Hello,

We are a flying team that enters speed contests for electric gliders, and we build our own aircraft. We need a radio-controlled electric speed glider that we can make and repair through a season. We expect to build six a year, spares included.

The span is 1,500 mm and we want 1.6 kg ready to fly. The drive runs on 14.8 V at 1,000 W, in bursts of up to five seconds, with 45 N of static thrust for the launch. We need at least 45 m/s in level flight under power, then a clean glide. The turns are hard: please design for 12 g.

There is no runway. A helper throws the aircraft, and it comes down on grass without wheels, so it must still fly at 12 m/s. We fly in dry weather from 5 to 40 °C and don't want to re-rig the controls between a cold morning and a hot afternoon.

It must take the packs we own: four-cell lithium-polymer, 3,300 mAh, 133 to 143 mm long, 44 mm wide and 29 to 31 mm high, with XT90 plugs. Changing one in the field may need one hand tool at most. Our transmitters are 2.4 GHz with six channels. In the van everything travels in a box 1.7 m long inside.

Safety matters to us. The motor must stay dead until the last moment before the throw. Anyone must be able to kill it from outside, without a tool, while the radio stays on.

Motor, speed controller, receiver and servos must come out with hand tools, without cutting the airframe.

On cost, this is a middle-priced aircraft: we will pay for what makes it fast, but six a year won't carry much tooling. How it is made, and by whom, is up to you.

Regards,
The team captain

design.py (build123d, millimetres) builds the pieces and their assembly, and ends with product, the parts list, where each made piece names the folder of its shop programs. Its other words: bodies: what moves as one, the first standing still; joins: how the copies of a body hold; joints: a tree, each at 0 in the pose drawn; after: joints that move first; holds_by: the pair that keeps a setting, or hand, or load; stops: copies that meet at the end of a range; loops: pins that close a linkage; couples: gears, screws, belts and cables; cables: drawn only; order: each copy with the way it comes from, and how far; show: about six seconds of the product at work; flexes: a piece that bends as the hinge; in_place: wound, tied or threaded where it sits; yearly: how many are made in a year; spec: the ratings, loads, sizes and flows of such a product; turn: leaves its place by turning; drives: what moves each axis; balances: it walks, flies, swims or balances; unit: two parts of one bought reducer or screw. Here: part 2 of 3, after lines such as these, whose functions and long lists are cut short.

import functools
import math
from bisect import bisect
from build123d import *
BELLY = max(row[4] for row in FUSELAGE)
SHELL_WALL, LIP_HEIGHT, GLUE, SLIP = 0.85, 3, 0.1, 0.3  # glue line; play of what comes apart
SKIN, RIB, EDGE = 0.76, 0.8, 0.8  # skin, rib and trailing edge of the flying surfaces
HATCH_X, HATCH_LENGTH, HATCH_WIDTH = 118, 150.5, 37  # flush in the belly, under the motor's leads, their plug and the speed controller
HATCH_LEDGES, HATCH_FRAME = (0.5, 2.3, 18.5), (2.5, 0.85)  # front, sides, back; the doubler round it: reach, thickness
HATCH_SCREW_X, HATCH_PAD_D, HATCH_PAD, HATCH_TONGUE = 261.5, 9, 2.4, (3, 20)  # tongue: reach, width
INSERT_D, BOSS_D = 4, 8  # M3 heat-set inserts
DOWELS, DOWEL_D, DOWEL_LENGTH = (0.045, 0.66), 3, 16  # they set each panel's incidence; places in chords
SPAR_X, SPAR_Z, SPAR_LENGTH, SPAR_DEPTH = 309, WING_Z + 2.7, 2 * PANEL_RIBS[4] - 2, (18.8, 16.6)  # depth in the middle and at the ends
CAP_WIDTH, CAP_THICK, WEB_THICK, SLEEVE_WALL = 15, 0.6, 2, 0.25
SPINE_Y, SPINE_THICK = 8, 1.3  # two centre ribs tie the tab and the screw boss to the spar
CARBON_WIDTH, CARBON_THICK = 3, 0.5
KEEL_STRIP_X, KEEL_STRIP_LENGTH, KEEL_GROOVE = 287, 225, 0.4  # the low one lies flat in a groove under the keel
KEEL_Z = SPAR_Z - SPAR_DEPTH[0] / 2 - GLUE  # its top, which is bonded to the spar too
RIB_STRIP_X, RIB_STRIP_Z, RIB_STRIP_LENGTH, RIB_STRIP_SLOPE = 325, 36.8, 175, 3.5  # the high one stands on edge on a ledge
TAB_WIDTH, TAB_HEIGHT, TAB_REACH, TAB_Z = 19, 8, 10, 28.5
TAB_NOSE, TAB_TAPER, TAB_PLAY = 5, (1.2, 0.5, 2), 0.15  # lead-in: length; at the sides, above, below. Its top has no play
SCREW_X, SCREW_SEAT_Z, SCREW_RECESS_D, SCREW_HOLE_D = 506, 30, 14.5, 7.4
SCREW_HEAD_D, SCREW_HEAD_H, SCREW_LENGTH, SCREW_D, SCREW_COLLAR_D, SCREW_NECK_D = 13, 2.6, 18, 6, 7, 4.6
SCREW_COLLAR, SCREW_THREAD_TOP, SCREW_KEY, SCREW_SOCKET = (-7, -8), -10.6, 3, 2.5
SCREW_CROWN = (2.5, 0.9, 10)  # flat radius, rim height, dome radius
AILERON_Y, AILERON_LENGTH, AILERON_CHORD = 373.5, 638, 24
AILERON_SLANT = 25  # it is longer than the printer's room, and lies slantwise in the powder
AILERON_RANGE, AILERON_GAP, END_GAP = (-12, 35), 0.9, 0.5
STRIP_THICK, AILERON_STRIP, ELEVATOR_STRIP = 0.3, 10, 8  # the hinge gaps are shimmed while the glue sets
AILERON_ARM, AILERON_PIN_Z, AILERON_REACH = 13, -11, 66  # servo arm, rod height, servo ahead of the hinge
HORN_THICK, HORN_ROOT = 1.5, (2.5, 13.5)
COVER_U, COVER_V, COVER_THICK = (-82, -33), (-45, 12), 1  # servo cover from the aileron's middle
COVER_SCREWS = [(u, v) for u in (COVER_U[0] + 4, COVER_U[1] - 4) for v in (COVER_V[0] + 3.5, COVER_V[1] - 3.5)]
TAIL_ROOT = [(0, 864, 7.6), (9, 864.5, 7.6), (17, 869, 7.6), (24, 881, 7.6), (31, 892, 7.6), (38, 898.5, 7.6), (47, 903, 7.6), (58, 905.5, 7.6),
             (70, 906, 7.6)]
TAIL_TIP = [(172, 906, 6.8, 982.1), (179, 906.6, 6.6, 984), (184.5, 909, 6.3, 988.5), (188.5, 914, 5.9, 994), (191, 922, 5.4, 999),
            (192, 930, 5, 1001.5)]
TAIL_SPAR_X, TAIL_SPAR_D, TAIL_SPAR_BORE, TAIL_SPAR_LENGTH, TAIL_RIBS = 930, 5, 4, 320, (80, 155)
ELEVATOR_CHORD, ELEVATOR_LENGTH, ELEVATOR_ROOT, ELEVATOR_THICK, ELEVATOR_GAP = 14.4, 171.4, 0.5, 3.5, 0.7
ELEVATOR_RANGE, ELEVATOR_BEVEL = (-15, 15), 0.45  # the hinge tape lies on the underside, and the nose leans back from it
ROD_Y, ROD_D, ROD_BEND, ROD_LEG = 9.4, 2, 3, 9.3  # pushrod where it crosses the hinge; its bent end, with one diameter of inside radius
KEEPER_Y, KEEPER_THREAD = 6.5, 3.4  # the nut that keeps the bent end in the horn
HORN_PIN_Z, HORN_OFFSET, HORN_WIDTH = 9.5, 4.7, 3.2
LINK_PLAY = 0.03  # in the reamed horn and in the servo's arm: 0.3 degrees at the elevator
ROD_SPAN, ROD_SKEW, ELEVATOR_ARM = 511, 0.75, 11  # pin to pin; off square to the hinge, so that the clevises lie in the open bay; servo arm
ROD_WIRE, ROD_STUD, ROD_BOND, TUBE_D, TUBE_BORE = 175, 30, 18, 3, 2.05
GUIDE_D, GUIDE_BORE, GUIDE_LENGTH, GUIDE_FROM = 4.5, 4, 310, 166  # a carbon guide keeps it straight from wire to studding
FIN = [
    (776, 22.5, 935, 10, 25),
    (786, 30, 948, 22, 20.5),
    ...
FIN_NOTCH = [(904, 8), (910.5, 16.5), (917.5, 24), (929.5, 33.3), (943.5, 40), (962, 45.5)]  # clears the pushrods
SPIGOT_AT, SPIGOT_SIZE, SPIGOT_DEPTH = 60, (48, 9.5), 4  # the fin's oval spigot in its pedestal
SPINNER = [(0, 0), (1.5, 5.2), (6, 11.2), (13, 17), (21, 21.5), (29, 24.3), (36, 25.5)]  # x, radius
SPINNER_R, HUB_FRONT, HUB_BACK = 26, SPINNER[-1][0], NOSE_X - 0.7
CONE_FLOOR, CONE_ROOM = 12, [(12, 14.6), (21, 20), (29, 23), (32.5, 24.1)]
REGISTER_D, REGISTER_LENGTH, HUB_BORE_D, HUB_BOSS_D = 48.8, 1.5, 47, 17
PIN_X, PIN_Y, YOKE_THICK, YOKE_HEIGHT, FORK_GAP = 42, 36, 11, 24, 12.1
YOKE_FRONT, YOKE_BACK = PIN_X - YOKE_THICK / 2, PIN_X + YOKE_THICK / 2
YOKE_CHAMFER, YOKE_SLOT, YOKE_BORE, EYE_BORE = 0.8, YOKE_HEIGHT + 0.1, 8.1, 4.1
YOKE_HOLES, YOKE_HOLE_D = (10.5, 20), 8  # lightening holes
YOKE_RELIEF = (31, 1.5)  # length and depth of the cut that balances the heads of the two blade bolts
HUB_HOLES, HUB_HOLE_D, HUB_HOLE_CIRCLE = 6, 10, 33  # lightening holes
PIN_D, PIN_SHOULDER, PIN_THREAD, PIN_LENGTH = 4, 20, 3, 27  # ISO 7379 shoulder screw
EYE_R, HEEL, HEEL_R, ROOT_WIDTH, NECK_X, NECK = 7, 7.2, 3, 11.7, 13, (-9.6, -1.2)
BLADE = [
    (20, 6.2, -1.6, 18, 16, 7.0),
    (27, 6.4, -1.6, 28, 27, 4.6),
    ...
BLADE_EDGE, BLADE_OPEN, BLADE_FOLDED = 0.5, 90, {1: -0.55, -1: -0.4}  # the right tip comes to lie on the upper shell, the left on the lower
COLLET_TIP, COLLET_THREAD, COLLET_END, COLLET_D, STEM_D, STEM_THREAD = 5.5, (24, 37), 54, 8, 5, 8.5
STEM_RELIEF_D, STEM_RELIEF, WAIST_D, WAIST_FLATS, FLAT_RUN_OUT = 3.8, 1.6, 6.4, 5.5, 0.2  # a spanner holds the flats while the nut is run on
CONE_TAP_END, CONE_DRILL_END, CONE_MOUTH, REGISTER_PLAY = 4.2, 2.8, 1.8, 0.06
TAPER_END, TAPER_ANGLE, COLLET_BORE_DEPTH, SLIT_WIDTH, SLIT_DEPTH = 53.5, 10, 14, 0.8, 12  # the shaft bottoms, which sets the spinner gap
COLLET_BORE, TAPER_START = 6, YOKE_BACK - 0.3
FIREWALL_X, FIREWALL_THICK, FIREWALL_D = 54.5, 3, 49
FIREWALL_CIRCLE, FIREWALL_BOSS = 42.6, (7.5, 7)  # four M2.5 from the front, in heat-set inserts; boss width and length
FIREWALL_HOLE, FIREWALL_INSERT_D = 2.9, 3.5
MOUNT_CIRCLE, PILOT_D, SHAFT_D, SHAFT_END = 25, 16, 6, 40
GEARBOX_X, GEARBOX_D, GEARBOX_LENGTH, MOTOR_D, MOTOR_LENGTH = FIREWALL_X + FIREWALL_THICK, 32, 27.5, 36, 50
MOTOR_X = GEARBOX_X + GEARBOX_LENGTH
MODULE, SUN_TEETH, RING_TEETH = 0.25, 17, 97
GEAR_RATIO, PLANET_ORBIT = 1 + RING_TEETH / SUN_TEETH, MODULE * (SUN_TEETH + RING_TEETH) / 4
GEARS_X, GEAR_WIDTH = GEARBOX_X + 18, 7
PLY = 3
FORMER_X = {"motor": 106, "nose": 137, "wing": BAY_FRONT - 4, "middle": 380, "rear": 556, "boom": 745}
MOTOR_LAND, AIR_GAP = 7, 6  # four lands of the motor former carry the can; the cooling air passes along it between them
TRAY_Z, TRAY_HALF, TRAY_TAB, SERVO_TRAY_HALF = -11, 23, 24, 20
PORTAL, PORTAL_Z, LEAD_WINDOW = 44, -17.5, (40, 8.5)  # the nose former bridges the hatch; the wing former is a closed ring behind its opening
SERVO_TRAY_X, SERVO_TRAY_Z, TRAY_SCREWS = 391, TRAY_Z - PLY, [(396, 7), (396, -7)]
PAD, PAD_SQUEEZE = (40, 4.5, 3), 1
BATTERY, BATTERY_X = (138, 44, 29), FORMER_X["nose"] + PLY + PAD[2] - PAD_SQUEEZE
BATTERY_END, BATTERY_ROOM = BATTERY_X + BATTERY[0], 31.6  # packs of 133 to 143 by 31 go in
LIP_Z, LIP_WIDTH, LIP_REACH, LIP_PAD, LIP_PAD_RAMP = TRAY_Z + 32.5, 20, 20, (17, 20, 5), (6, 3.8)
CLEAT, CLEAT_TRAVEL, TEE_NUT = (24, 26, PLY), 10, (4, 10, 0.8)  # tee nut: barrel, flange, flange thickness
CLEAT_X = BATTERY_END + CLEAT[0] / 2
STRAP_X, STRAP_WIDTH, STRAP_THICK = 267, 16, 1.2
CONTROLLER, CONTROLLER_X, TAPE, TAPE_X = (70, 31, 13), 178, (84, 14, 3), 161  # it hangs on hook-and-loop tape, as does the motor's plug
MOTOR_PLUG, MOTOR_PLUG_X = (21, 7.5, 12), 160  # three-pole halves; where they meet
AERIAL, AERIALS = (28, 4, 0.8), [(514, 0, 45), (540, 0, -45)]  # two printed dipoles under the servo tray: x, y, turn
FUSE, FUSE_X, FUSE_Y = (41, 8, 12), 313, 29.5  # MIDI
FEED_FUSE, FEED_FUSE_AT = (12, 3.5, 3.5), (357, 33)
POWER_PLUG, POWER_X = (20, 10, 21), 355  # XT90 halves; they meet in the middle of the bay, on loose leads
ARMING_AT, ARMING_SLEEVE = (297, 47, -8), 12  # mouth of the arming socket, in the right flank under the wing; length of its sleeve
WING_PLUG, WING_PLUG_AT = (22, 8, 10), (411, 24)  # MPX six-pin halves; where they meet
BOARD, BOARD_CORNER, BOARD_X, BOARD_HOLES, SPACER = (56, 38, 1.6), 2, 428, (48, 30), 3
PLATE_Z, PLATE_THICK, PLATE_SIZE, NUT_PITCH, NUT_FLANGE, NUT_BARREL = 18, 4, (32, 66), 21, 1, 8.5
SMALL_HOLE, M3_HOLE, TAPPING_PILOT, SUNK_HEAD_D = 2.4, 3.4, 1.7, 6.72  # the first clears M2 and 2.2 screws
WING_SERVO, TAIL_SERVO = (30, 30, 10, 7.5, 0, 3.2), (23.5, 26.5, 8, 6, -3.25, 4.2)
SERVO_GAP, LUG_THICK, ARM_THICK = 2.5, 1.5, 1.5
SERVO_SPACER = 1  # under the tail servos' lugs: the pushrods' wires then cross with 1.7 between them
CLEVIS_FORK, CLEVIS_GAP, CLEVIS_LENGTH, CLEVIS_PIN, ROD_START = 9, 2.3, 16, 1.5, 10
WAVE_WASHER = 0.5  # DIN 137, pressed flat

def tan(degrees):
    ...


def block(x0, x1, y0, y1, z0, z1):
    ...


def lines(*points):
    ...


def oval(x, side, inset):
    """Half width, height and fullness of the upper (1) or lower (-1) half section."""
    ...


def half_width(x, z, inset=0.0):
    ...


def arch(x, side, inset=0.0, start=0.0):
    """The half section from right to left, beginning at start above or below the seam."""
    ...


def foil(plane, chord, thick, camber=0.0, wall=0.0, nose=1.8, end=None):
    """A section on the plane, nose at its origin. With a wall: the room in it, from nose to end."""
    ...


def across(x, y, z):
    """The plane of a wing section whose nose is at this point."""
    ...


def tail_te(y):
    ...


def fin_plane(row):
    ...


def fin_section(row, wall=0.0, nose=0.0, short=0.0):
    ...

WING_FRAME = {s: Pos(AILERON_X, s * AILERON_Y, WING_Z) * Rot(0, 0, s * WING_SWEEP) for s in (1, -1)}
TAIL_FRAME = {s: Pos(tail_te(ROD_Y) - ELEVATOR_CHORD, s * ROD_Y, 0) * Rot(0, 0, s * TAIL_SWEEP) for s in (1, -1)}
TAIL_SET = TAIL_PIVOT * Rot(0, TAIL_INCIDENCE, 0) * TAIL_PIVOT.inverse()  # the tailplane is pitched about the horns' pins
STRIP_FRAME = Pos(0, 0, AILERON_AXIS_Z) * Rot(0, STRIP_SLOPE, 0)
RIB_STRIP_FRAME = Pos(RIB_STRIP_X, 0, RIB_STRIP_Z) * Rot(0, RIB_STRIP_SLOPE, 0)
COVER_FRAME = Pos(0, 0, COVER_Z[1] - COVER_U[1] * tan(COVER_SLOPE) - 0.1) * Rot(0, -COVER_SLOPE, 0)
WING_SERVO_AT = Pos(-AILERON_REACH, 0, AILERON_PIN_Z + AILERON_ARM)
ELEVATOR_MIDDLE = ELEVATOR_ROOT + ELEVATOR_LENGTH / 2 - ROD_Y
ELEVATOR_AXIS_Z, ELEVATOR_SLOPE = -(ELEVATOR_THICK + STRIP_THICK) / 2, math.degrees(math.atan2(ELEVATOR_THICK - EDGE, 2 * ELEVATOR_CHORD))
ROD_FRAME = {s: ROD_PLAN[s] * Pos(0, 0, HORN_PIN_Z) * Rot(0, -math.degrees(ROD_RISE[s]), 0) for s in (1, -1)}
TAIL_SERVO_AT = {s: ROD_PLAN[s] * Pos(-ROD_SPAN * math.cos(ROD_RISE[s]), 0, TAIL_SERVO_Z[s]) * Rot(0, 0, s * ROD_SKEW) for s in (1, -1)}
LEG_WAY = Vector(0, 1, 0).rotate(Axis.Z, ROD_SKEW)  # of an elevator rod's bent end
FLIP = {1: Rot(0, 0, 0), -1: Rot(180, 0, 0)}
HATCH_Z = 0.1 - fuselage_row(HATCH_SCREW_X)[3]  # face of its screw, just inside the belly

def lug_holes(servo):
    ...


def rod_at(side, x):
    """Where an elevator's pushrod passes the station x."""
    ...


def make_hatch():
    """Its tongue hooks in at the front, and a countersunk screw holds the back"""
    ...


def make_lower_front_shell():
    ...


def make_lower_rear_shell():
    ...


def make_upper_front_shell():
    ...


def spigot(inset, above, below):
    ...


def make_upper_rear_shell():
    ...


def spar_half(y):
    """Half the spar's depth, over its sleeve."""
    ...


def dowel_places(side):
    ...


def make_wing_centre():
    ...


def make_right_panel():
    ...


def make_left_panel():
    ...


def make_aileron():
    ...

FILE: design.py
# ---------------------------------------------------------------- tail


def make_tailplane_half():
    """The section is symmetrical, so the left half is the right one turned over."""
    last, first = TAIL_ROOT[-1], TAIL_TIP[0]
    section = lambda y, le, thick, te=None, wall=0.0, nose=0.0: foil(
        across(le, y, 0), (te or tail_te(y)) - le, thick, 0, wall, nose, tail_te(y) - ELEVATOR_CHORD - 1.4 - le)
    half = ELEVATOR_ROOT + ELEVATOR_LENGTH + END_GAP - ROD_Y
    with BuildPart() as room:
        add(Solid.make_loft([section(y or -1, le, thick, None, SKIN, 4) for y, le, thick in TAIL_ROOT]))
        add(Solid.make_loft([section(*last, None, SKIN, 4), section(*first, SKIN, 3)], ruled=True))
        add(Solid.make_loft([section(*first, SKIN, 3), *(section(*row, SKIN + 0.1, 4) for row in TAIL_TIP[1:4])], ruled=True))
        for y in (0, *TAIL_RIBS):
            with BuildSketch(across(0, y, 0)):
                with Locations((TAIL_SPAR_X, 0)):
                    Rectangle(10, 20)
            extrude(amount=3, both=True, mode=Mode.SUBTRACT)
    with BuildPart() as tail:
        add(Solid.make_loft([section(*row) for row in TAIL_ROOT]))
        add(Solid.make_loft([section(*last), section(*first)], ruled=True))
        add(Solid.make_loft([section(*row) for row in TAIL_TIP]))
        add(room.part, mode=Mode.SUBTRACT)
        with BuildSketch(across(TAIL_SPAR_X, -1, 0)):
            Circle(TAIL_SPAR_D / 2 + GLUE)
        extrude(amount=-TAIL_SPAR_LENGTH / 2 - 2, mode=Mode.SUBTRACT)
        add(TAIL_FRAME[1] * block(-ELEVATOR_GAP / 2, 30, -20, half, -6, 6), mode=Mode.SUBTRACT)
    return tail.part


def elevator_top(u):
    return (ELEVATOR_THICK + (EDGE - ELEVATOR_THICK) * u / ELEVATOR_CHORD) / 2


def make_elevator():
    nose, brow = ELEVATOR_GAP / 2, ELEVATOR_GAP / 2 + ELEVATOR_BEVEL
    with BuildPart() as elevator:
        with BuildSketch(Plane.XZ):
            Polygon((nose, -elevator_top(nose)), (ELEVATOR_CHORD, -EDGE / 2), (ELEVATOR_CHORD, EDGE / 2), (brow, elevator_top(brow)), align=None)
        extrude(amount=ELEVATOR_LENGTH / 2, both=True)
    return elevator.part


def make_elevator_horn():
    on = lambda u, rise=0.0: (u, elevator_top(u) + rise)
    with BuildPart() as horn:
        with BuildSketch(Plane.XZ) as blade:
            Polygon(on(1.2), on(10.5), (8.5, HORN_PIN_Z + 2.7), (-2, HORN_PIN_Z + 2.7), (-6.5, HORN_PIN_Z + 0.8), (-6, HORN_PIN_Z - 2.6),
                    (0, 4.6), align=None)
            fillet(blade.vertices().filter_by(lambda v: v.Y > 6), 1.2)
            with Locations((0, HORN_PIN_Z)):
                Circle((ROD_D + LINK_PLAY) / 2, mode=Mode.SUBTRACT)
        extrude(amount=HORN_WIDTH / 2, both=True)
        with BuildSketch(Plane.XZ):  # foot
            Polygon(on(1.2), on(ELEVATOR_CHORD), on(ELEVATOR_CHORD, 1.1), on(1.2, 1.1), align=None)
        extrude(amount=4, both=True)
    return horn.part


def make_fin():
    # Extra wall where the root flares, solid nose and solid trailing edge of each row
    walls = [(0.45, 5, 32), (0.25, 4, 30), (0.1, 3, 18), *[(0.02, 2.5, 7)] * 8, (0.05, 3, 9), (0.15, 6, 14)]
    rooms = [fin_section(row, SKIN + more, nose, short) for row, (more, nose, short) in zip(FIN, walls)]
    with BuildPart() as room:
        add(Solid.make_loft(rooms[:-2]))
        add(Solid.make_loft(rooms[-3:], ruled=True))
        split(bisect_by=fin_plane(FIN[0]).offset(1))
        with BuildSketch(Plane.XZ):  # post
            Polygon((846, 24), (847, 24), (884, 120), (883, 120), align=None)
        extrude(amount=15, both=True, mode=Mode.SUBTRACT)
    with BuildPart() as fin:
        add(Solid.make_loft([fin_section(row) for row in FIN]))
        add(spigot(0, 0.5, SPIGOT_DEPTH))
        add(room.part, mode=Mode.SUBTRACT)
        add(spigot(1, 1.5, SPIGOT_DEPTH + 1), mode=Mode.SUBTRACT)
        with BuildSketch(Plane.XZ):
            with BuildLine():
                notch = Spline(*FIN_NOTCH)
                Polyline(notch @ 1, (FIN_NOTCH[-1][0], 0), (FIN_NOTCH[0][0], 0), notch @ 0)
            make_face()
        extrude(amount=15, both=True, mode=Mode.SUBTRACT)
    return fin.part


# ---------------------------------------------------------------- propeller


def spinner_curve():
    return Edge.make_spline([Vector(p) for p in SPINNER], [Vector(0, 1), Vector(1, 0.11)])


def cone_inside():
    """From the mouth to the floor: x, radius."""
    return [(HUB_FRONT, REGISTER_D / 2), (HUB_FRONT - CONE_MOUTH, REGISTER_D / 2), *CONE_ROOM[::-1]]


def make_spinner_cone():
    """A spinner nut: it screws on the collet's stem and seats on the hub's register."""
    core = (STEM_D - 0.8) / 2
    with BuildPart() as cone:
        with BuildSketch():
            with BuildLine():
                add(spinner_curve())
                Polyline(SPINNER[-1], *cone_inside(), (CONE_FLOOR, STEM_D / 2), (CONE_TAP_END, STEM_D / 2), (CONE_TAP_END, core),
                         (CONE_DRILL_END, core), (CONE_DRILL_END - core * tan(31), 0), SPINNER[0])
            make_face()
        revolve(axis=Axis.X)
    return cone.part


def taper_r(x):
    return COLLET_D / 2 + 0.05 + (x - YOKE_BACK) * tan(TAPER_ANGLE)


def hub_outside():
    """From the register to the rim of the back face: x, radius."""
    front, register = HUB_FRONT - REGISTER_LENGTH, (REGISTER_D - REGISTER_PLAY) / 2
    return [(front, register - 0.3), (front + 0.3, register), (HUB_FRONT, register), SPINNER[-1], (PIN_X, SPINNER_R), (HUB_BACK, SPINNER_R)]


def make_spinner_hub():
    """The spinner's backplate, slotted for the yoke, with the taper that closes the collet."""
    front = HUB_FRONT - REGISTER_LENGTH
    with BuildPart() as hub:
        with BuildSketch():
            Polygon((front, HUB_BORE_D / 2), *hub_outside(), (HUB_BACK, HUB_BOSS_D / 2), (TAPER_END, HUB_BOSS_D / 2), (TAPER_END, taper_r(TAPER_END)),
                    (YOKE_BACK, taper_r(YOKE_BACK)), (YOKE_BACK, HUB_BORE_D / 2), align=None)
        revolve(axis=Axis.X)
        add(block(front - 1, YOKE_BACK, -30, 30, -YOKE_SLOT / 2, YOKE_SLOT / 2), mode=Mode.SUBTRACT)
        with BuildSketch(Plane.YZ.offset(YOKE_BACK)):
            with PolarLocations(HUB_HOLE_CIRCLE / 2, HUB_HOLES):
                Circle(HUB_HOLE_D / 2)
        extrude(amount=HUB_BACK - YOKE_BACK, mode=Mode.SUBTRACT)
    return hub.part


def make_collet():
    """The nut draws its taper into the hub, and the two jaws close on the gearbox's shaft."""
    floor, stem, shank, bore, waist = COLLET_END - COLLET_BORE_DEPTH, STEM_D / 2, COLLET_D / 2, COLLET_BORE / 2, WAIST_D / 2
    relief = COLLET_TIP + STEM_THREAD
    with BuildPart() as collet:
        with BuildSketch():
            Polygon((COLLET_TIP, 0), (COLLET_TIP, stem - 0.5), (COLLET_TIP + 0.5, stem), (relief, stem), (relief, STEM_RELIEF_D / 2),
                    (relief + STEM_RELIEF, STEM_RELIEF_D / 2), (relief + STEM_RELIEF, waist), (COLLET_THREAD[0], waist),
                    (COLLET_THREAD[0] + shank - waist, shank), (TAPER_START, shank), (COLLET_END, taper_r(COLLET_END)), (COLLET_END, bore),
                    (floor, bore), (floor, 0), align=None)
        revolve(axis=Axis.X)
        for s in (1, -1):
            with Locations((relief, s * (WAIST_FLATS / 2 + 1), 0)):
                Box(2 * (COLLET_THREAD[0] - FLAT_RUN_OUT - relief), 2, WAIST_D, mode=Mode.SUBTRACT)
        with Locations((COLLET_END, 0, 0)):
            Box(2 * SLIT_DEPTH, 14, SLIT_WIDTH, mode=Mode.SUBTRACT)
    return collet.part


def make_yoke():
    with BuildPart() as yoke:
        with BuildSketch():
            SlotCenterToCenter(2 * PIN_Y, YOKE_THICK, rotation=90)
            with Locations(*((0, s * y) for y in YOKE_HOLES for s in (1, -1))):
                Circle(YOKE_HOLE_D / 2, mode=Mode.SUBTRACT)
        extrude(amount=YOKE_HEIGHT / 2, both=True)
        chamfer([e for f in yoke.faces().filter_by(Axis.Z) for e in f.outer_wire().edges()], YOKE_CHAMFER)
        with Locations(*((0, s * (PIN_Y - HEEL + 10), 0) for s in (1, -1))):  # forks
            Box(20, 20, FORK_GAP, mode=Mode.SUBTRACT)
        with Locations(*((0, s * PIN_Y, YOKE_HEIGHT / 2) for s in (1, -1))):
            CounterBoreHole(PIN_THREAD / 2, PIN_D / 2, PIN_SHOULDER)
        with Locations((0, 0, YOKE_HEIGHT / 2)):
            Box(20, YOKE_RELIEF[0], 2 * YOKE_RELIEF[1], mode=Mode.SUBTRACT)
        Cylinder(YOKE_BORE / 2, 20, rotation=(0, 90, 0), mode=Mode.SUBTRACT)
    return yoke.part


def blade_section(x, out, up, chord, pitch, thick):
    """The leading edge is up and leans outward; both edges keep a land."""
    along = Vector(0, math.sin(math.radians(pitch)), -math.cos(math.radians(pitch)))
    plane = Plane(Vector(x, -out, up) - along * (chord / 2), x_dir=along, z_dir=(-1, 0, 0))
    faces = []
    for side in (1, -1):
        fractions = [0, 0.06, 0.16, 0.3, 0.5, 0.7, 0.86, 1]
        bulge = [(4 * (f**0.75) * (1 - f**0.75)) for f in fractions]
        share = 0.72 if side > 0 else 0.28
        faces.append(Edge.make_spline([plane.from_local_coords((f * chord, side * (BLADE_EDGE / 2 + share * (thick - BLADE_EDGE) * b)))
                                       for f, b in zip(fractions, bulge)], parameters=fractions))
    return Wire([faces[0], *lines(faces[0] @ 1, faces[1] @ 1), faces[1], *lines(faces[1] @ 0, faces[0] @ 0)])


def make_blade():
    """A bought carbon blade, drawn folded, along +x from its pin. The heel at the front of the eye meets the yoke when it is open."""
    top, neck = ROOT_WIDTH / 2, NECK
    root = Wire(lines((NECK_X, neck[0], top), (NECK_X, neck[0], -top), (NECK_X, neck[1], -top), (NECK_X, neck[1], top), (NECK_X, neck[0], top)))
    with BuildPart() as blade:
        with BuildSketch():
            with BuildLine():
                eye = CenterArc((0, 0), EYE_R, 45, 135)
                Polyline(eye @ 0, (NECK_X, neck[1]), (NECK_X, neck[0]), (HEEL_R - HEEL, -EYE_R - 1))
                heel = RadiusArc((HEEL_R - HEEL, -EYE_R - 1), (-HEEL, HEEL_R - EYE_R - 1), HEEL_R)
                Polyline(heel @ 1, (-HEEL, -1.5), eye @ 1)
            make_face()
            Circle(EYE_BORE / 2, mode=Mode.SUBTRACT)
        extrude(amount=top, both=True)
        add(Solid.make_loft([root, *(blade_section(*row) for row in BLADE)]))
    return blade.part


def make_wing_screw():
    head, shank, neck, collar = SCREW_HEAD_D / 2, SCREW_D / 2, SCREW_NECK_D / 2, SCREW_COLLAR_D / 2
    flat, rim, dome = SCREW_CROWN
    with BuildPart() as screw:
        with BuildSketch(Plane.XZ):
            with BuildLine():
                Polyline((flat, SCREW_HEAD_H), (0, SCREW_HEAD_H), (0, -SCREW_LENGTH), (shank - 0.7, -SCREW_LENGTH), (shank, 0.7 - SCREW_LENGTH),
                         (shank, SCREW_THREAD_TOP), (neck, SCREW_THREAD_TOP),
                         (neck, SCREW_COLLAR[1]), (collar, SCREW_COLLAR[1]), (collar, SCREW_COLLAR[0]), (shank, SCREW_COLLAR[0]), (shank, 0),
                         (head, 0), (head, rim))
                RadiusArc((flat, SCREW_HEAD_H), (head, rim), dome)
            make_face()
        revolve(axis=Axis.Z)
        with BuildSketch(Plane.XY.offset(SCREW_HEAD_H)):
            RegularPolygon(SCREW_KEY / 2, 6, major_radius=False)
        extrude(amount=-SCREW_SOCKET, mode=Mode.SUBTRACT)
        with Locations((0, 0, SCREW_HEAD_H)):  # pilot, with room for the broach's chips
            Hole(SCREW_KEY / 2, SCREW_SOCKET + 0.4)
    return screw.part


# ---------------------------------------------------------------- plywood frame (formers: x is the aircraft's y, y its z)


def former_blank(name, inset=0.0):
    """The fuselage's inside at a former, with flat sides that pass between the lips."""
    x = min((FORMER_X[name], FORMER_X[name] + PLY), key=lambda at: sum(oval(at, 1, 0)[:2]) + oval(at, -1, 0)[1])
    outline = Face(Wire([arch(x, side, SHELL_WALL + GLUE + inset) for side in (1, -1)]))
    with BuildSketch() as blank:
        add(Plane.YZ.offset(x).to_local_coords(outline))
        Rectangle(2 * half_width(x, LIP_HEIGHT, SHELL_WALL + 2 * GLUE + RIB), 100, mode=Mode.INTERSECT)
    return blank.sketch


def guide_holes(name):
    return [(p.Y, p.Z) for p in (rod_at(s, FORMER_X[name] + PLY / 2) for s in (1, -1))]


def make_motor_former():
    with BuildPart() as former:
        with BuildSketch():
            add(former_blank("motor"))
            Circle(MOTOR_D / 2 + AIR_GAP, mode=Mode.SUBTRACT)
            with PolarLocations(MOTOR_D / 2 + AIR_GAP / 2, 4, 45):
                Rectangle(AIR_GAP + 2, MOTOR_LAND)
            Circle(MOTOR_D / 2 + GLUE, mode=Mode.SUBTRACT)
        extrude(amount=PLY)
    return former.part


def make_nose_former():
    with BuildPart() as former:
        with BuildSketch():
            add(former_blank("nose"))
            with Locations((0, 6.5)):  # cooling air passes round the battery, which stops on the rim
                RectangleRounded(36, 23, 8, mode=Mode.SUBTRACT)
            with GridLocations(51, 0, 2, 1):
                SlotOverall(18, 4.5, rotation=90, mode=Mode.SUBTRACT)
            with Locations((0, TRAY_Z - PLY / 2)):
                Rectangle(TRAY_TAB + GLUE, PLY + GLUE, mode=Mode.SUBTRACT)
            with Locations((0, LIP_Z + PLY / 2)):
                Rectangle(LIP_WIDTH + GLUE, PLY + GLUE, mode=Mode.SUBTRACT)
            with Locations((0, PORTAL_Z - 15)):  # phase leads, and air for the controller
                RectangleRounded(PORTAL, 30, 3, mode=Mode.SUBTRACT)
        extrude(amount=PLY)
    return former.part


def make_wing_former():
    with BuildPart() as former:
        with BuildSketch():
            add(former_blank("wing"))
            with Locations((0, -BELLY)):  # it steps over the hatch's doubler, and backs the belly where it lands
                Rectangle(HATCH_WIDTH + 2 * (HATCH_FRAME[0] + SLIP), 24, mode=Mode.SUBTRACT)
            add(former_blank("wing", HATCH_FRAME[1]))
            with Locations((0, TRAY_Z + (BATTERY_ROOM - PLY) / 2)):
                Rectangle(2 * TRAY_HALF + GLUE, BATTERY_ROOM + PLY, mode=Mode.SUBTRACT)
            with Locations((0, TAB_Z - TAB_PLAY)):  # socket of the wing's tab
                Rectangle(TAB_WIDTH + 2 * TAB_PLAY, TAB_HEIGHT + 2 * TAB_PLAY, mode=Mode.SUBTRACT)
            with Locations((0, PORTAL_Z - LEAD_WINDOW[1] / 2)):  # the controller's leads, and its cooling air
                SlotOverall(*LEAD_WINDOW, mode=Mode.SUBTRACT)
        extrude(amount=PLY)
    return former.part


def make_middle_former():
    with BuildPart() as former:
        with BuildSketch():
            add(former_blank("middle"))
            with Locations((0, TRAY_Z + 39)):
                Rectangle(100, 80, mode=Mode.SUBTRACT)
            with Locations((0, TRAY_Z)):  # end of the battery tray
                Rectangle(2 * TRAY_HALF + GLUE, 2 * PLY, mode=Mode.SUBTRACT)
            with Locations((-23.5, -20.5), (23.5, -20.5)):  # cooling air
                SlotOverall(11, 5, mode=Mode.SUBTRACT)
            with Locations((0, -23.5)):
                SlotOverall(22, 11, mode=Mode.SUBTRACT)
        extrude(amount=PLY)
    return former.part


def make_rear_former():
    with BuildPart() as former:
        with BuildSketch():
            add(former_blank("rear"))
            with Locations((0, 36)):  # open above, for the fairing's ribs
                Rectangle(100, 50, mode=Mode.SUBTRACT)
            with Locations((0, 12)):
                RectangleRounded(19, 42, 7, mode=Mode.SUBTRACT)
            with Locations((-27, -5), (27, -5)):
                SlotOverall(24, 8.5, rotation=90, mode=Mode.SUBTRACT)
            with Locations((0, SERVO_TRAY_Z - PLY / 2)):  # the servo tray's tongue slides in
                Rectangle(TRAY_TAB + 2 * SLIP, PLY + SLIP, mode=Mode.SUBTRACT)
            with Locations((0, -25)):
                SlotOverall(36, 8, mode=Mode.SUBTRACT)
            with Locations(*guide_holes("rear")):
                Circle(GUIDE_D / 2 + 0.16, mode=Mode.SUBTRACT)
        extrude(amount=PLY)
    return former.part


def make_boom_former():
    with BuildPart() as former:
        with BuildSketch():
            add(former_blank("boom"))
            with Locations((0, -12.5)):
                SlotOverall(32, 11, mode=Mode.SUBTRACT)
            with Locations(*guide_holes("boom")):
                Circle(GUIDE_D / 2 + 0.16, mode=Mode.SUBTRACT)
        extrude(amount=PLY)
    return former.part


def make_battery_tray():
    front, shoulder, back = FORMER_X["nose"] + PLY, FORMER_X["wing"] + PLY, FORMER_X["middle"] + PLY
    ear = (FUSE_X - 1, FEED_FUSE_AT[0] + FEED_FUSE[0] + 1, FEED_FUSE_AT[1] + 2)
    strap = (STRAP_X - STRAP_WIDTH / 2 - 0.5, STRAP_X + STRAP_WIDTH / 2 + 0.5)
    side = [(front - PLY, TRAY_TAB / 2), (front, TRAY_TAB / 2), (front, TRAY_HALF), (shoulder, TRAY_HALF), (shoulder, TRAY_HALF + 2),
            (strap[0], TRAY_HALF + 2), (strap[0], BATTERY[1] / 2), (strap[1], BATTERY[1] / 2), (strap[1] + 6, TRAY_HALF), (back, TRAY_HALF)]
    with BuildPart() as tray:
        with BuildSketch():
            Polygon(*((x, -y) for x, y in side), *side[::-1], align=None)
            with Locations(((ear[0] + ear[1]) / 2, ear[2] - 8)):  # carries the two fuses
                RectangleRounded(ear[1] - ear[0], 16, 2)
            for x, y, length, width in ((175, 12, 56, 9), (175, -12, 56, 9), (228, 12, 38, 9), (228, -12, 38, 9), (268, 0, 20, 30), (329, 0, 42, 34),
                                        (366, 12.5, 22, 9), (366, -12.5, 22, 9)):
                with Locations((x, y)):
                    RectangleRounded(length, width, 4, mode=Mode.SUBTRACT)
            with Locations((CLEAT_X, 0)):
                Circle((TEE_NUT[0] + GLUE) / 2, mode=Mode.SUBTRACT)
        extrude(amount=PLY)
    return tray.part


def make_battery_cleat():
    """It is pushed against the pack and clamped by a thumb screw; it comes off for the pack to slide out."""
    with BuildPart() as cleat:
        with BuildSketch():
            RectangleRounded(*CLEAT[:2], 3)
            SlotCenterToCenter(CLEAT_TRAVEL, M3_HOLE, mode=Mode.SUBTRACT)
        extrude(amount=CLEAT[2])
    return cleat.part


def make_battery_lip():
    """Mortised into the nose former, it holds the pack's nose down: 18 N at -12 g."""
    with BuildPart() as lip:
        with BuildSketch():
            RectangleRounded(LIP_REACH, LIP_WIDTH + 4, 1, align=(Align.MIN, Align.CENTER))
            Rectangle(PLY, LIP_WIDTH, align=(Align.MAX, Align.CENTER))
        extrude(amount=PLY)
    return lip.part


def board_holes():
    return [(BOARD_X + i * BOARD_HOLES[0] / 2, j * BOARD_HOLES[1] / 2) for i in (-1, 1) for j in (-1, 1)]


def tail_lugs(side):
    """Frames on the outer faces of a tail servo's lugs, z pointing away from the tray."""
    return [TAIL_SERVO_AT[side] * FLIP[side] * Pos(x, y, TAIL_SERVO[4] + LUG_THICK / 2) for x, y in lug_holes(TAIL_SERVO)]


def make_servo_tray():
    """It lifts out of the bay with servos, regulator board, receiver and aerials on it."""
    front, waist, back = SERVO_TRAY_X, BOARD_X + BOARD[0] / 2 + 1, FORMER_X["rear"] + PLY + 2
    with BuildPart() as tray:
        with BuildSketch():
            with Locations(((front + waist) / 2, 0)):
                RectangleRounded(waist - front, 2 * SERVO_TRAY_HALF, 2)
            with Locations(((BOARD_X + back) / 2, 0)):  # narrow, to rise between the pushrods
                RectangleRounded(back - BOARD_X, TRAY_TAB, 2)
            with Locations(*TRAY_SCREWS):
                Circle(M3_HOLE / 2, mode=Mode.SUBTRACT)
            with Locations((BOARD_X, 0)):
                RectangleRounded(BOARD_HOLES[0] - 10, 28, 7, mode=Mode.SUBTRACT)
            with Locations(*board_holes(), *((lug.position.X, lug.position.Y) for s in (1, -1) for lug in tail_lugs(s))):
                Circle(SMALL_HOLE / 2, mode=Mode.SUBTRACT)
        extrude(amount=PLY)
    return tray.part

def make_screw_plate():
    with BuildPart() as plate:
        with BuildSketch():
            RectangleRounded(*PLATE_SIZE, 2)
            Circle(NUT_BARREL / 2 + GLUE, mode=Mode.SUBTRACT)
            with GridLocations(NUT_PITCH, 0, 2, 1):
                Circle(SMALL_HOLE / 2, mode=Mode.SUBTRACT)
        extrude(amount=PLATE_THICK)
    return plate.part


def make_firewall():
    with BuildPart() as wall:
        with BuildSketch():
            Circle(FIREWALL_D / 2)
            Circle(PILOT_D / 2 + GLUE, mode=Mode.SUBTRACT)
            with PolarLocations(MOUNT_CIRCLE / 2, 4):
                Circle(M3_HOLE / 2, mode=Mode.SUBTRACT)
            with PolarLocations(FIREWALL_CIRCLE / 2, 4, 45):
                Circle(FIREWALL_HOLE / 2, mode=Mode.SUBTRACT)
            with PolarLocations(19.2, 4):  # lightening slots
                SlotOverall(12, 3.6, rotation=90, mode=Mode.SUBTRACT)
        extrude(amount=FIREWALL_THICK)
    return wall.part


# ---------------------------------------------------------------- spar and linkages


def bar(length, width, height):
    with BuildPart() as piece:
        Box(length, width, height)
    return piece.part


def spar_layer(top, bottom, width):
    """Flat in XY, x along the span: what lies between the heights top(x) and bottom(x)."""
    places = (-SPAR_LENGTH / 2, 0, SPAR_LENGTH / 2)
    with BuildPart() as layer:
        with BuildSketch():
            Polygon(*((x, bottom(x)) for x in places), *((x, top(x)) for x in places[::-1]), align=None)
        extrude(amount=width / 2, both=True)
    return layer.part


def spar_core(inset, width):
    return spar_layer(lambda y: spar_half(y) - inset, lambda y: inset - spar_half(y), width)


def make_spar_web():
    """It spaces the caps and backs the sleeve, which carries the shear: 14 MPa at 12 g with full aileron."""
    return spar_core(SLEEVE_WALL + CAP_THICK, WEB_THICK)


def make_spar_cap():
    """A flat strip, laid along the webs' taper."""
    return spar_layer(lambda y: spar_half(y) - SLEEVE_WALL, lambda y: spar_half(y) - SLEEVE_WALL - CAP_THICK, CAP_WIDTH)


def make_spar_sleeve():
    with BuildPart() as sleeve:
        add(spar_core(0, CAP_WIDTH + 2 * SLEEVE_WALL))
        add(spar_core(SLEEVE_WALL, CAP_WIDTH), mode=Mode.SUBTRACT)
    return sleeve.part


def make_aileron_strip():
    return bar(AILERON_STRIP, AILERON_LENGTH, STRIP_THICK)


def make_elevator_strip():
    return bar(ELEVATOR_STRIP, ELEVATOR_LENGTH, STRIP_THICK)


def make_servo_cover():
    with BuildPart() as cover:
        with BuildSketch():
            with Locations((sum(COVER_U) / 2, sum(COVER_V) / 2)):
                RectangleRounded(COVER_U[1] - COVER_U[0], COVER_V[1] - COVER_V[0], 1)
            with Locations((2.5 - AILERON_REACH, 0)):  # the servo's arm
                SlotOverall(21, 5, mode=Mode.SUBTRACT)
            with Locations(*COVER_SCREWS):
                Circle(SMALL_HOLE / 2, mode=Mode.SUBTRACT)
        extrude(amount=COVER_THICK / 2, both=True)
    return cover.part


def make_aileron_horn():
    """Flat in XY: x square to the hinge, y up from the wing's chord."""
    eye = 2.6
    with BuildPart() as horn:
        with BuildSketch():
            with BuildLine():
                tip = CenterArc((0, AILERON_PIN_Z), eye, 150, 165)
                Polyline(tip @ 1, (HORN_ROOT[1], -1.4), (HORN_ROOT[1], 1.2), (HORN_ROOT[0], 1.2), (HORN_ROOT[0], -2.2), tip @ 0)
            make_face()
            with Locations((0, AILERON_PIN_Z)):
                Circle(CLEVIS_PIN / 2 + 0.05, mode=Mode.SUBTRACT)
        extrude(amount=HORN_THICK / 2, both=True)
    return horn.part


def make_elevator_rod():
    """The bent end lies along the hinge; it is the horn's pin and takes a nut. The straight end is bonded in the pushrod's tube."""
    with BuildPart() as rod:
        with BuildLine() as path:
            FilletPolyline((-ROD_WIRE, 0), (0, 0), LEG_WAY * ROD_LEG, radius=ROD_BEND)
        with BuildSketch(Plane.YZ.offset(-ROD_WIRE)):
            Circle(ROD_D / 2)
        sweep(path=path.line)
    return rod.part


def make_regulator_board():
    with BuildPart() as board:
        with BuildSketch():
            RectangleRounded(*BOARD[:2], BOARD_CORNER)
            with GridLocations(*BOARD_HOLES, 2, 2):
                Circle(1.1, mode=Mode.SUBTRACT)
        extrude(amount=BOARD[2])
    return board.part


# ---------------------------------------------------------------- bought parts


def turned(*outline, axis=Axis.X):
    """A round part from its half section: (x, radius), or (radius, z) about Z."""
    with BuildPart() as piece:
        with BuildSketch(Plane.XY if axis == Axis.X else Plane.XZ):
            Polygon(*outline, align=None)
        revolve(axis=axis)
    return piece.part


def tube(outside, bore, length):
    return turned((bore / 2, 0), (outside / 2, 0), (outside / 2, length), (bore / 2, length), axis=Axis.Z)


def screw(d, length, head_d, head_h):
    with BuildPart() as piece:
        with BuildSketch(Plane.XZ):
            with BuildLine():
                Polyline((head_d / 4, head_h), (0, head_h), (0, -length), (d / 2, -length), (d / 2, 0), (head_d / 2, 0), (head_d / 2, head_h / 4))
                RadiusArc((head_d / 4, head_h), (head_d / 2, head_h / 4), head_d / 2)
            make_face()
        revolve(axis=Axis.Z)
        with BuildSketch(Plane.XY.offset(head_h)):
            RegularPolygon(head_d / 6, 6, major_radius=False)
        extrude(amount=-0.7 * head_h, mode=Mode.SUBTRACT)
    return piece.part


def socket_screw(key, *outline):
    """A screw from its half section, with a hexagon socket in its top face."""
    with BuildPart() as piece:
        add(turned(*outline, axis=Axis.Z))
        with BuildSketch(Plane.XY.offset(outline[0][1])):
            RegularPolygon(key / 2, 6, major_radius=False)
        extrude(amount=-0.75 * key, mode=Mode.SUBTRACT)
    return piece.part


def make_blade_bolt():
    shoulder, shank = PIN_D / 2, PIN_THREAD / 2
    return socket_screw(2, (0, 3), (3, 3), (3.5, 2.5), (3.5, 0), (shoulder, 0), (shoulder, -PIN_SHOULDER), (shank, -PIN_SHOULDER),
                        (shank, -PIN_LENGTH), (0, -PIN_LENGTH))


def make_hatch_screw():
    return socket_screw(2, (0, 0), (SUNK_HEAD_D / 2, 0), (1.5, 1.5 - SUNK_HEAD_D / 2), (1.5, -6), (0, -6))


def make_thumb_screw():
    return turned((0, 7.5), (6, 7.5), (6, 5), (3, 5), (3, 0), (1.5, 0), (1.5, -8), (0, -8), axis=Axis.Z)


def make_tee_nut():
    barrel, flange, thick = TEE_NUT
    return turned((1.5, -thick), (flange / 2, -thick), (flange / 2, 0), (barrel / 2, 0), (barrel / 2, PLY - 0.3), (1.5, PLY - 0.3), axis=Axis.Z)


def heat_set_insert(d, outside):
    return turned((d / 2, 0), (d / 2, -4), (outside / 2, -4), (outside / 2, 0), axis=Axis.Z)


def nut(d, flats, height, collar=0.0):
    with BuildPart() as piece:
        with BuildSketch():
            RegularPolygon(flats / 2, 6, major_radius=False)
            Circle(d / 2, mode=Mode.SUBTRACT)
        extrude(amount=height)
        if collar:  # holds the nylon insert
            add(Pos(0, 0, height) * tube(0.9 * flats, d, collar))
    return piece.part


def make_anchor_nut():
    with BuildPart() as piece:
        with BuildSketch():
            SlotCenterToCenter(NUT_PITCH, 10)
            with GridLocations(NUT_PITCH, 0, 2, 1):
                Circle(SMALL_HOLE / 2, mode=Mode.SUBTRACT)
        extrude(amount=NUT_FLANGE)
        Cylinder(NUT_BARREL / 2, 6, align=(Align.CENTER, Align.CENTER, Align.MAX))
        Cylinder(SCREW_D / 2, 20, mode=Mode.SUBTRACT)
    return piece.part


OUTPUT_BEARINGS, OUTPUT_BEARING = (GEARBOX_X - 1, GEARBOX_X + 8), (6, 8.2, 13, 5)  # 686: bore, split, outside, width
ROTOR_BEARINGS, ROTOR_BEARING = (MOTOR_X + 1, MOTOR_X + MOTOR_LENGTH - 5), (4, 5.6, 9, 4)  # 684


def bearing_rings(bore, split_d, outside, width):
    return tube(split_d, bore, width), tube(outside, split_d + 0.1, width)


def make_gearbox_case():
    ring, seat, front = MODULE * RING_TEETH / 2, OUTPUT_BEARING[2] / 2, GEARBOX_X - 2
    with BuildPart() as case:
        add(turned((front, 5), (front, PILOT_D / 2), (GEARBOX_X, PILOT_D / 2), (GEARBOX_X, GEARBOX_D / 2), (MOTOR_X, GEARBOX_D / 2), (MOTOR_X, ring),
                   (GEARS_X - 4.5, ring), (GEARS_X - 4.5, seat), (front + 1, seat), (front + 1, 5)))
        with BuildSketch(Plane.YZ.offset(GEARBOX_X)):
            with PolarLocations(MOUNT_CIRCLE / 2, 4):
                Circle(1.5)
        extrude(amount=7, mode=Mode.SUBTRACT)
    return case.part


def make_planet_carrier():
    with BuildPart() as carrier:
        add(turned((SHAFT_END, 0), (SHAFT_END, SHAFT_D / 2 - 0.4), (SHAFT_END + 0.4, SHAFT_D / 2), (GEARS_X - 5, SHAFT_D / 2), (GEARS_X - 5, 4),
                   (GEARS_X - 4, 4), (GEARS_X - 4, 10.5), (GEARS_X - 0.3, 10.5), (GEARS_X - 0.3, 0)))
        with BuildSketch(Plane.YZ.offset(GEARS_X - 0.3)):
            with PolarLocations(PLANET_ORBIT, 3):
                Circle(1.5)
        extrude(amount=GEAR_WIDTH + 0.6)
    return carrier.part


def make_motor_stator():
    front, back, seat, can = MOTOR_X, MOTOR_X + MOTOR_LENGTH, ROTOR_BEARING[2] / 2, MOTOR_D / 2
    return turned((front, 3.5), (front, can - 1), (front + 1, can), (back - 1, can), (back, can - 1), (back, 3.5), (back - 1, 3.5), (back - 1, seat),
                  (back - 5, seat), (back - 5, can - 2), (back - 7, can - 2), (back - 7, 8), (front + 7, 8), (front + 7, can - 2),
                  (front + 5, can - 2), (front + 5, seat), (front + 1, seat), (front + 1, 3.5))


def make_motor_rotor():
    front, back, shaft = MOTOR_X, MOTOR_X + MOTOR_LENGTH, ROTOR_BEARING[0] / 2
    return turned((GEARS_X, 0), (GEARS_X, 1.2), (GEARS_X + GEAR_WIDTH, 1.2), (GEARS_X + GEAR_WIDTH, shaft), (front + 5, shaft), (front + 5, 2.7),
                  (front + 8, 2.7), (front + 8, 7.6), (back - 8, 7.6), (back - 8, 2.7), (back - 5, 2.7), (back - 5, shaft), (back - 1, shaft),
                  (back - 1, 0))


def servo_case(servo):
    """The shaft lies along y, and the arm swings in the plane y = 0."""
    length, height, thick, shaft, lug_z, reach = servo
    with BuildPart() as case:
        add(block(-shaft, length - shaft, SERVO_GAP, SERVO_GAP + height, -thick / 2, thick / 2))
        chamfer(case.edges().filter_by(Axis.Y), 0.5)
        with BuildSketch(Plane.XY.offset(lug_z)):
            with Locations((length / 2 - shaft, SERVO_GAP + height / 2)):
                SlotCenterToCenter(length + 2 * reach, 5)
            with Locations(*lug_holes(servo)):
                Circle(SMALL_HOLE / 2, mode=Mode.SUBTRACT)
        extrude(amount=LUG_THICK / 2, both=True)
        with BuildSketch(across(0, SERVO_GAP, 0)):
            Circle(2.03)
        extrude(amount=-6, mode=Mode.SUBTRACT)
    return case.part


def servo_arm(reach):
    with BuildPart() as arm:
        with BuildSketch(Plane.XZ):
            Circle(3)
            Polygon((-2.6, 0), (2.6, 0), (2, reach), (-2, reach), align=None)
            with Locations((0, reach)):
                Circle(2)
                Circle((CLEVIS_PIN + LINK_PLAY) / 2, mode=Mode.SUBTRACT)
        extrude(amount=ARM_THICK / 2, both=True)
        for radius, length in ((3, SERVO_GAP - 0.1), (2, SERVO_GAP + 5.9)):  # hub and splined shaft
            with BuildSketch(Plane.XZ):
                Circle(radius)
            extrude(amount=-length)
    return arm.part


def make_clevis():
    with BuildPart() as clevis:
        with BuildSketch(Plane.XZ):
            with Locations((CLEVIS_FORK / 2, 0)):
                SlotCenterToCenter(CLEVIS_FORK, 3.6)
        extrude(amount=2, both=True)
        add(turned((CLEVIS_FORK, 0), (CLEVIS_FORK, 1.7), (CLEVIS_LENGTH, 1.7), (CLEVIS_LENGTH, 0)))
        Box(2 * CLEVIS_FORK - 3, CLEVIS_GAP, 5, mode=Mode.SUBTRACT)
        add(turned((ROD_START - 1.5, 0), (ROD_START - 1.5, ROD_D / 2), (CLEVIS_LENGTH, ROD_D / 2), (CLEVIS_LENGTH, 0)), mode=Mode.SUBTRACT)
        Cylinder(CLEVIS_PIN / 2 - 0.01, 5, rotation=(90, 0, 0), mode=Mode.SUBTRACT)
    return clevis.part


def pack(size, radius):
    """A shrink-wrapped unit, from x = 0 and standing on z = 0."""
    with BuildPart() as unit:
        Box(*size, align=(Align.MIN, Align.CENTER, Align.MIN))
        fillet(unit.edges().filter_by(Axis.X), radius)
    return unit.part


def make_battery():
    with BuildPart() as battery:
        add(pack(BATTERY, 2))
        with BuildSketch(Plane.YZ):  # ribs of its wrap
            with Locations((0, BATTERY[2])):
                with GridLocations(5, 0, 8, 1):
                    Circle(0.7)
        extrude(amount=BATTERY[0], mode=Mode.SUBTRACT)
    return battery.part


def make_lip_pad():
    """Its rear end is cut on a slant, and leads the pack in."""
    (length, width, thick), (run, rise) = LIP_PAD, LIP_PAD_RAMP
    with BuildPart() as pad:
        with BuildSketch(Plane.XZ):
            Polygon((0, 0), (0, -thick), (length - run, -thick), (length, rise - thick), (length, 0), align=None)
        extrude(amount=width / 2, both=True)
    return pad.part


def make_strap():
    with BuildPart() as strap:
        with BuildSketch(Plane.YZ):
            RectangleRounded(BATTERY[1] + 2 * STRAP_THICK, BATTERY[2] + PLY + 2 * STRAP_THICK, STRAP_THICK)
            Rectangle(BATTERY[1], BATTERY[2] + PLY, mode=Mode.SUBTRACT)
        extrude(amount=STRAP_WIDTH / 2, both=True)
    return strap.part


def connector(width, thick, length, male):
    """Half of a keyed connector, mating at z = 0: the plug lies above, the socket below."""
    with BuildSketch() as key:
        tight = 0.04 if male else 0
        Rectangle(width - 2 + tight, thick - 2 + tight)
        chamfer(key.vertices().group_by(Axis.X)[-1], 2)
    with BuildPart() as half:
        with BuildSketch():
            RectangleRounded(width, thick, 0.8)
        extrude(amount=length if male else -length)
        extrude(key.sketch, amount=-length / 2, mode=Mode.ADD if male else Mode.SUBTRACT)
    return half.part


# ---------------------------------------------------------------- places

AIR = Pos(0, 0, BELLY)  # the glider lies on its belly
BOTH = (1, -1)
AFT, FORWARD, SPANWISE = Plane.YZ.location, Plane.YZ.location * Rot(180, 0, 0), Rot(-90, 0, 0)
WING, ROD = ({s: AIR * frames[s] for s in BOTH} for frames in (WING_FRAME, ROD_FRAME))
TAILPLANE = AIR * TAIL_SET
TAIL = {s: TAILPLANE * TAIL_FRAME[s] for s in BOTH}
WING_SERVO_CASE = {s: WING[s] * WING_SERVO_AT * FLIP[-s] for s in BOTH}
TAIL_SERVO_CASE = {s: AIR * TAIL_SERVO_AT[s] * FLIP[s] for s in BOTH}
OVER = {1: Rot(0, 0, 0), -1: Rot(0, 180, 0)}
CLEVISES = [*(WING[s] * Pos(u, 0, AILERON_PIN_Z) * Rot(0, 0, turn) for s in BOTH for u, turn in ((-AILERON_REACH, 0), (0, 180))),
            *(ROD[s] * Pos(-ROD_SPAN, 0, 0) for s in BOTH)]
POWER = AIR * Pos(POWER_X, 0, TRAY_Z + POWER_PLUG[2] / 2) * Rot(0, -90, 0)
ARMING = AIR * Pos(*ARMING_AT) * SPANWISE
TAPE_Z = TRAY_Z - PLY - TAPE[2]
PHASES = AIR * Pos(MOTOR_PLUG_X, 0, TAPE_Z - MOTOR_PLUG[1] / 2) * FORWARD
SPAR = AIR * Pos(SPAR_X, 0, SPAR_Z) * AFT
RIB_STRIP = {s: AIR * RIB_STRIP_FRAME * Pos(RIB_STRIP_LENGTH / 2, s * (SPINE_Y + (SPINE_THICK + CARBON_THICK) / 2), CARBON_WIDTH / 2) * SPANWISE
             for s in BOTH}
TUBE_START, TUBE_END = ROD_START + ROD_STUD - ROD_BOND - ROD_SPAN, ROD_BOND - ROD_WIRE
HARNESS = AIR * Pos(WING_PLUG_AT[0], 0, WING_PLUG_AT[1])
BOARD_AT = AIR * Pos(BOARD_X, 0, SERVO_TRAY_Z + SPACER)
LUGS, WING_LUGS = [AIR * lug for s in BOTH for lug in tail_lugs(s)], lug_holes(WING_SERVO)
ANCHOR = [AIR * Pos(SCREW_X + s * NUT_PITCH / 2, 0, PLATE_Z + NUT_FLANGE) for s in BOTH]
UNDER = lambda depth: Pos(0, 0, -depth) * FLIP[-1]
MOUNT_HOLES = [(MOUNT_CIRCLE / 2 * i, MOUNT_CIRCLE / 2 * j) for i, j in ((1, 0), (0, 1), (-1, 0), (0, -1))]
FIREWALL_HOLES = [AIR * Pos(FIREWALL_X, 0, 0) * FORWARD * place for place in PolarLocations(FIREWALL_CIRCLE / 2, 4, 45)]
HATCH = AIR * Pos(HATCH_SCREW_X, 0, HATCH_Z)
AILERON_ROD = AILERON_REACH - 2 * ROD_START
WASHER_THICK = 1.6

if __name__ == "__main__":
    aileron, aileron_strip, aileron_horn, cover = make_aileron(), make_aileron_strip(), make_aileron_horn(), make_servo_cover()
    tailplane, elevator, elevator_strip = make_tailplane_half(), make_elevator(), make_elevator_strip()
    elevator_horn, elevator_rod, blade = make_elevator_horn(), make_elevator_rod(), make_blade()
    wing_servo, wing_arm = servo_case(WING_SERVO), servo_arm(AILERON_ARM)
    tail_servo, tail_arm = servo_case(TAIL_SERVO), servo_arm(ELEVATOR_ARM)
    blade_bolt, blade_nut = make_blade_bolt(), nut(PIN_THREAD, 5.5, 2.4)
    clevis, clevis_pin, lock_nut = make_clevis(), tube(CLEVIS_PIN, 0, 4), nut(ROD_D, 4, 1)
    aileron_rod, rod_stud = (turned((0, 0), (0, -length), (ROD_D / 2, -length), (ROD_D / 2, 0), axis=Axis.Z) for length in (AILERON_ROD, ROD_STUD))
    output_inner, output_outer = bearing_rings(*OUTPUT_BEARING)
    rotor_inner, rotor_outer = bearing_rings(*ROTOR_BEARING)
    planet = tube(MODULE * (RING_TEETH - SUN_TEETH) / 2 - 0.2, 3, GEAR_WIDTH)
    cap, web, dowel, guide = make_spar_cap(), make_spar_web(), tube(DOWEL_D, 0, DOWEL_LENGTH), tube(GUIDE_D, GUIDE_BORE, GUIDE_LENGTH)
    keel_strip, rib_strip = (bar(length, CARBON_WIDTH, CARBON_THICK) for length in (KEEL_STRIP_LENGTH, RIB_STRIP_LENGTH))
    rod_tube = tube(TUBE_D, TUBE_BORE, TUBE_END - TUBE_START)
    spacer, servo_spacer, aerial = tube(4.5, 2.2, SPACER), tube(4.5, 2.2, SERVO_SPACER), bar(*AERIAL)
    button_screw, tapping_screw = screw(3, 8, 5.7, 1.65), screw(2.2, 6.5, 4.2, 1.8)
    firewall_screw = socket_screw(2, (0, 2.5), (2.25, 2.5), (2.25, 0), (1.25, 0), (1.25, -8), (0, -8))
    wave_washer, insert = tube(7, 3.2, WAVE_WASHER), heat_set_insert(3, INSERT_D)
    firewall_washer, firewall_insert = tube(6, 2.7, WAVE_WASHER), heat_set_insert(2.5, FIREWALL_INSERT_D)
    small_screw, board_screw, small_nut = screw(2, 8, 4, 1.6), screw(2, 12, 4, 1.6), nut(2, 4, 1.6, collar=0.6)
    assembly = Compound(children=[
        AIR * make_lower_front_shell(),  # Lower front shell-1
        AIR * make_lower_rear_shell(),  # Lower rear shell-1
        AIR * make_upper_front_shell(),  # Upper front shell-1
        AIR * make_upper_rear_shell(),  # Upper rear shell-1
        AIR * make_hatch(),  # Hatch-1
        HATCH * FLIP[-1] * make_hatch_screw(),  # Hatch screw-1
        HATCH * Pos(0, 0, HATCH_PAD) * FLIP[-1] * insert,  # Hatch insert-1
        AIR * Pos(FIREWALL_X, 0, 0) * AFT * make_firewall(),  # Firewall-1
        *[place * Pos(0, 0, -FIREWALL_THICK) * firewall_insert for place in FIREWALL_HOLES],  # Firewall insert
        *[place * firewall_washer for place in FIREWALL_HOLES],  # Firewall washer
        *[place * Pos(0, 0, WAVE_WASHER) * firewall_screw for place in FIREWALL_HOLES],  # Firewall screw
        AIR * Pos(FORMER_X["motor"], 0, 0) * AFT * make_motor_former(),  # Motor former-1
        AIR * Pos(FORMER_X["nose"], 0, 0) * AFT * make_nose_former(),  # Nose former-1
        AIR * Pos(FORMER_X["wing"], 0, 0) * AFT * make_wing_former(),  # Wing former-1
        AIR * Pos(FORMER_X["middle"], 0, 0) * AFT * make_middle_former(),  # Middle former-1
        AIR * Pos(FORMER_X["rear"], 0, 0) * AFT * make_rear_former(),  # Rear former-1
        AIR * Pos(FORMER_X["boom"], 0, 0) * AFT * make_boom_former(),  # Boom former-1
        AIR * Pos(0, 0, TRAY_Z - PLY) * make_battery_tray(),  # Battery tray-1
        AIR * Pos(CLEAT_X, 0, TRAY_Z) * make_battery_cleat(),  # Battery cleat-1
        AIR * Pos(CLEAT_X, 0, TRAY_Z + CLEAT[2]) * make_thumb_screw(),  # Cleat screw-1
        AIR * Pos(CLEAT_X, 0, TRAY_Z - PLY) * make_tee_nut(),  # Cleat nut-1
        AIR * Pos(FORMER_X["nose"] + PLY, 0, LIP_Z) * make_battery_lip(),  # Battery lip-1
        AIR * Pos(FORMER_X["nose"] + PLY + LIP_REACH - LIP_PAD[0], 0, LIP_Z) * make_lip_pad(),  # Lip pad-1
        AIR * Pos(FORMER_X["nose"] + PLY + PAD[2] / 2, 0, TRAY_Z + 1 + PAD[1] / 2) * AFT * bar(*PAD),  # Battery pad-1
        AIR * Pos(0, 0, SERVO_TRAY_Z - PLY) * make_servo_tray(),  # Servo tray-1
        *[AIR * Pos(x, y, SERVO_TRAY_Z - PLY) * insert for x, y in TRAY_SCREWS],  # Tray insert
        *[AIR * Pos(x, y, SERVO_TRAY_Z) * wave_washer for x, y in TRAY_SCREWS],  # Tray washer
        *[AIR * Pos(x, y, SERVO_TRAY_Z + WAVE_WASHER) * button_screw for x, y in TRAY_SCREWS],  # Tray screw
        AIR * Pos(SCREW_X, 0, PLATE_Z - PLATE_THICK) * make_screw_plate(),  # Screw plate-1
        AIR * Pos(SCREW_X, 0, PLATE_Z) * make_anchor_nut(),  # Anchor nut-1
        AIR * Pos(SCREW_X, 0, SCREW_SEAT_Z) * make_wing_screw(),  # Wing screw-1
        AIR * make_wing_centre(),  # Wing centre-1
        AIR * make_right_panel(),  # Right wing panel-1
        AIR * make_left_panel(),  # Left wing panel-1
        *[place * Pos(0, 0, -DOWEL_LENGTH / 2) * dowel for s in BOTH for place in (AIR * p for p in dowel_places(s))],  # Wing dowel
        *[SPAR * Pos(0, 0, s * (CAP_WIDTH - WEB_THICK) / 2) * web for s in BOTH],  # Spar web
        *[SPAR * FLIP[s] * cap for s in BOTH],  # Spar cap
        SPAR * make_spar_sleeve(),  # Spar sleeve-1
        *[AIR * Pos(KEEL_STRIP_X + KEEL_STRIP_LENGTH / 2, s * SPINE_Y, KEEL_Z - CARBON_THICK / 2) * keel_strip for s in BOTH],  # Keel strip
        *[RIB_STRIP[s] * rib_strip for s in BOTH],  # Rib strip
        *[WING[s] * Rot(-AILERON_SLANT, 0, 0) * aileron for s in BOTH],  # Aileron
        *[WING[s] * STRIP_FRAME * aileron_strip for s in BOTH],  # Aileron hinge strip
        *[WING[s] * Rot(90, 0, 0) * aileron_horn for s in BOTH],  # Aileron horn
        *[WING_SERVO_CASE[s] * wing_servo for s in BOTH],  # Wing servo
        *[WING_SERVO_CASE[s] * OVER[s] * wing_arm for s in BOTH],  # Wing servo arm
        *[WING[s] * COVER_FRAME * Pos(0, 0, COVER_THICK / 2) * FLIP[s] * cover for s in BOTH],  # Servo cover
        *[WING[s] * WING_SERVO_AT * Pos(x, -s * y, 0) * UNDER(LUG_THICK / 2) * tapping_screw for s in BOTH for x, y in WING_LUGS],  # Wing servo screw
        *[WING[s] * COVER_FRAME * Pos(u, s * v, 0) * UNDER(0) * tapping_screw for s in BOTH for u, v in COVER_SCREWS],  # Cover screw
        *[WING[s] * Pos(-ROD_START, 0, AILERON_PIN_Z) * AFT * aileron_rod for s in BOTH],  # Aileron rod
        *[place * clevis for place in CLEVISES],  # Clevis
        *[place * Pos(0, -2, 0) * SPANWISE * clevis_pin for place in CLEVISES],  # Clevis pin
        *[place * Pos(CLEVIS_LENGTH, 0, 0) * AFT * lock_nut for place in CLEVISES],  # Clevis lock nut
        HARNESS * connector(*WING_PLUG, True),  # Wing plug-1
        HARNESS * connector(*WING_PLUG, False),  # Wing socket-1
        AIR * make_fin(),  # Fin-1
        *[TAILPLANE * FLIP[s] * tailplane for s in BOTH],  # Tailplane half
        TAILPLANE * Pos(TAIL_SPAR_X, -TAIL_SPAR_LENGTH / 2, 0) * SPANWISE * tube(TAIL_SPAR_D, TAIL_SPAR_BORE, TAIL_SPAR_LENGTH),  # Tail spar-1
        *[TAIL[s] * Pos(0, s * ELEVATOR_MIDDLE, 0) * elevator for s in BOTH],  # Elevator
        *[TAIL[s] * Pos(0, s * ELEVATOR_MIDDLE, ELEVATOR_AXIS_Z) * Rot(0, -ELEVATOR_SLOPE, 0) * elevator_strip for s in BOTH],  # Elevator hinge strip
        *[TAIL[s] * Pos(0, s * HORN_OFFSET, 0) * elevator_horn for s in BOTH],  # Elevator horn
        *[ROD[s] * FLIP[s] * elevator_rod for s in BOTH],  # Elevator rod
        *[ROD[s] * FLIP[s] * Rot(0, 0, ROD_SKEW) * Pos(0, KEEPER_Y, 0) * SPANWISE * small_nut for s in BOTH],  # Elevator rod nut
        *[ROD[s] * Pos(TUBE_START, 0, 0) * AFT * rod_tube for s in BOTH],  # Pushrod tube
        *[ROD[s] * Pos(ROD_START - ROD_SPAN, 0, 0) * FORWARD * rod_stud for s in BOTH],  # Pushrod stud
        *[ROD[s] * Pos(-GUIDE_FROM, 0, 0) * FORWARD * guide for s in BOTH],  # Guide tube
        *[TAIL_SERVO_CASE[s] * tail_servo for s in BOTH],  # Tail servo
        *[TAIL_SERVO_CASE[s] * OVER[s] * tail_arm for s in BOTH],  # Tail servo arm
        *[place * small_screw for place in LUGS],  # Tail servo screw
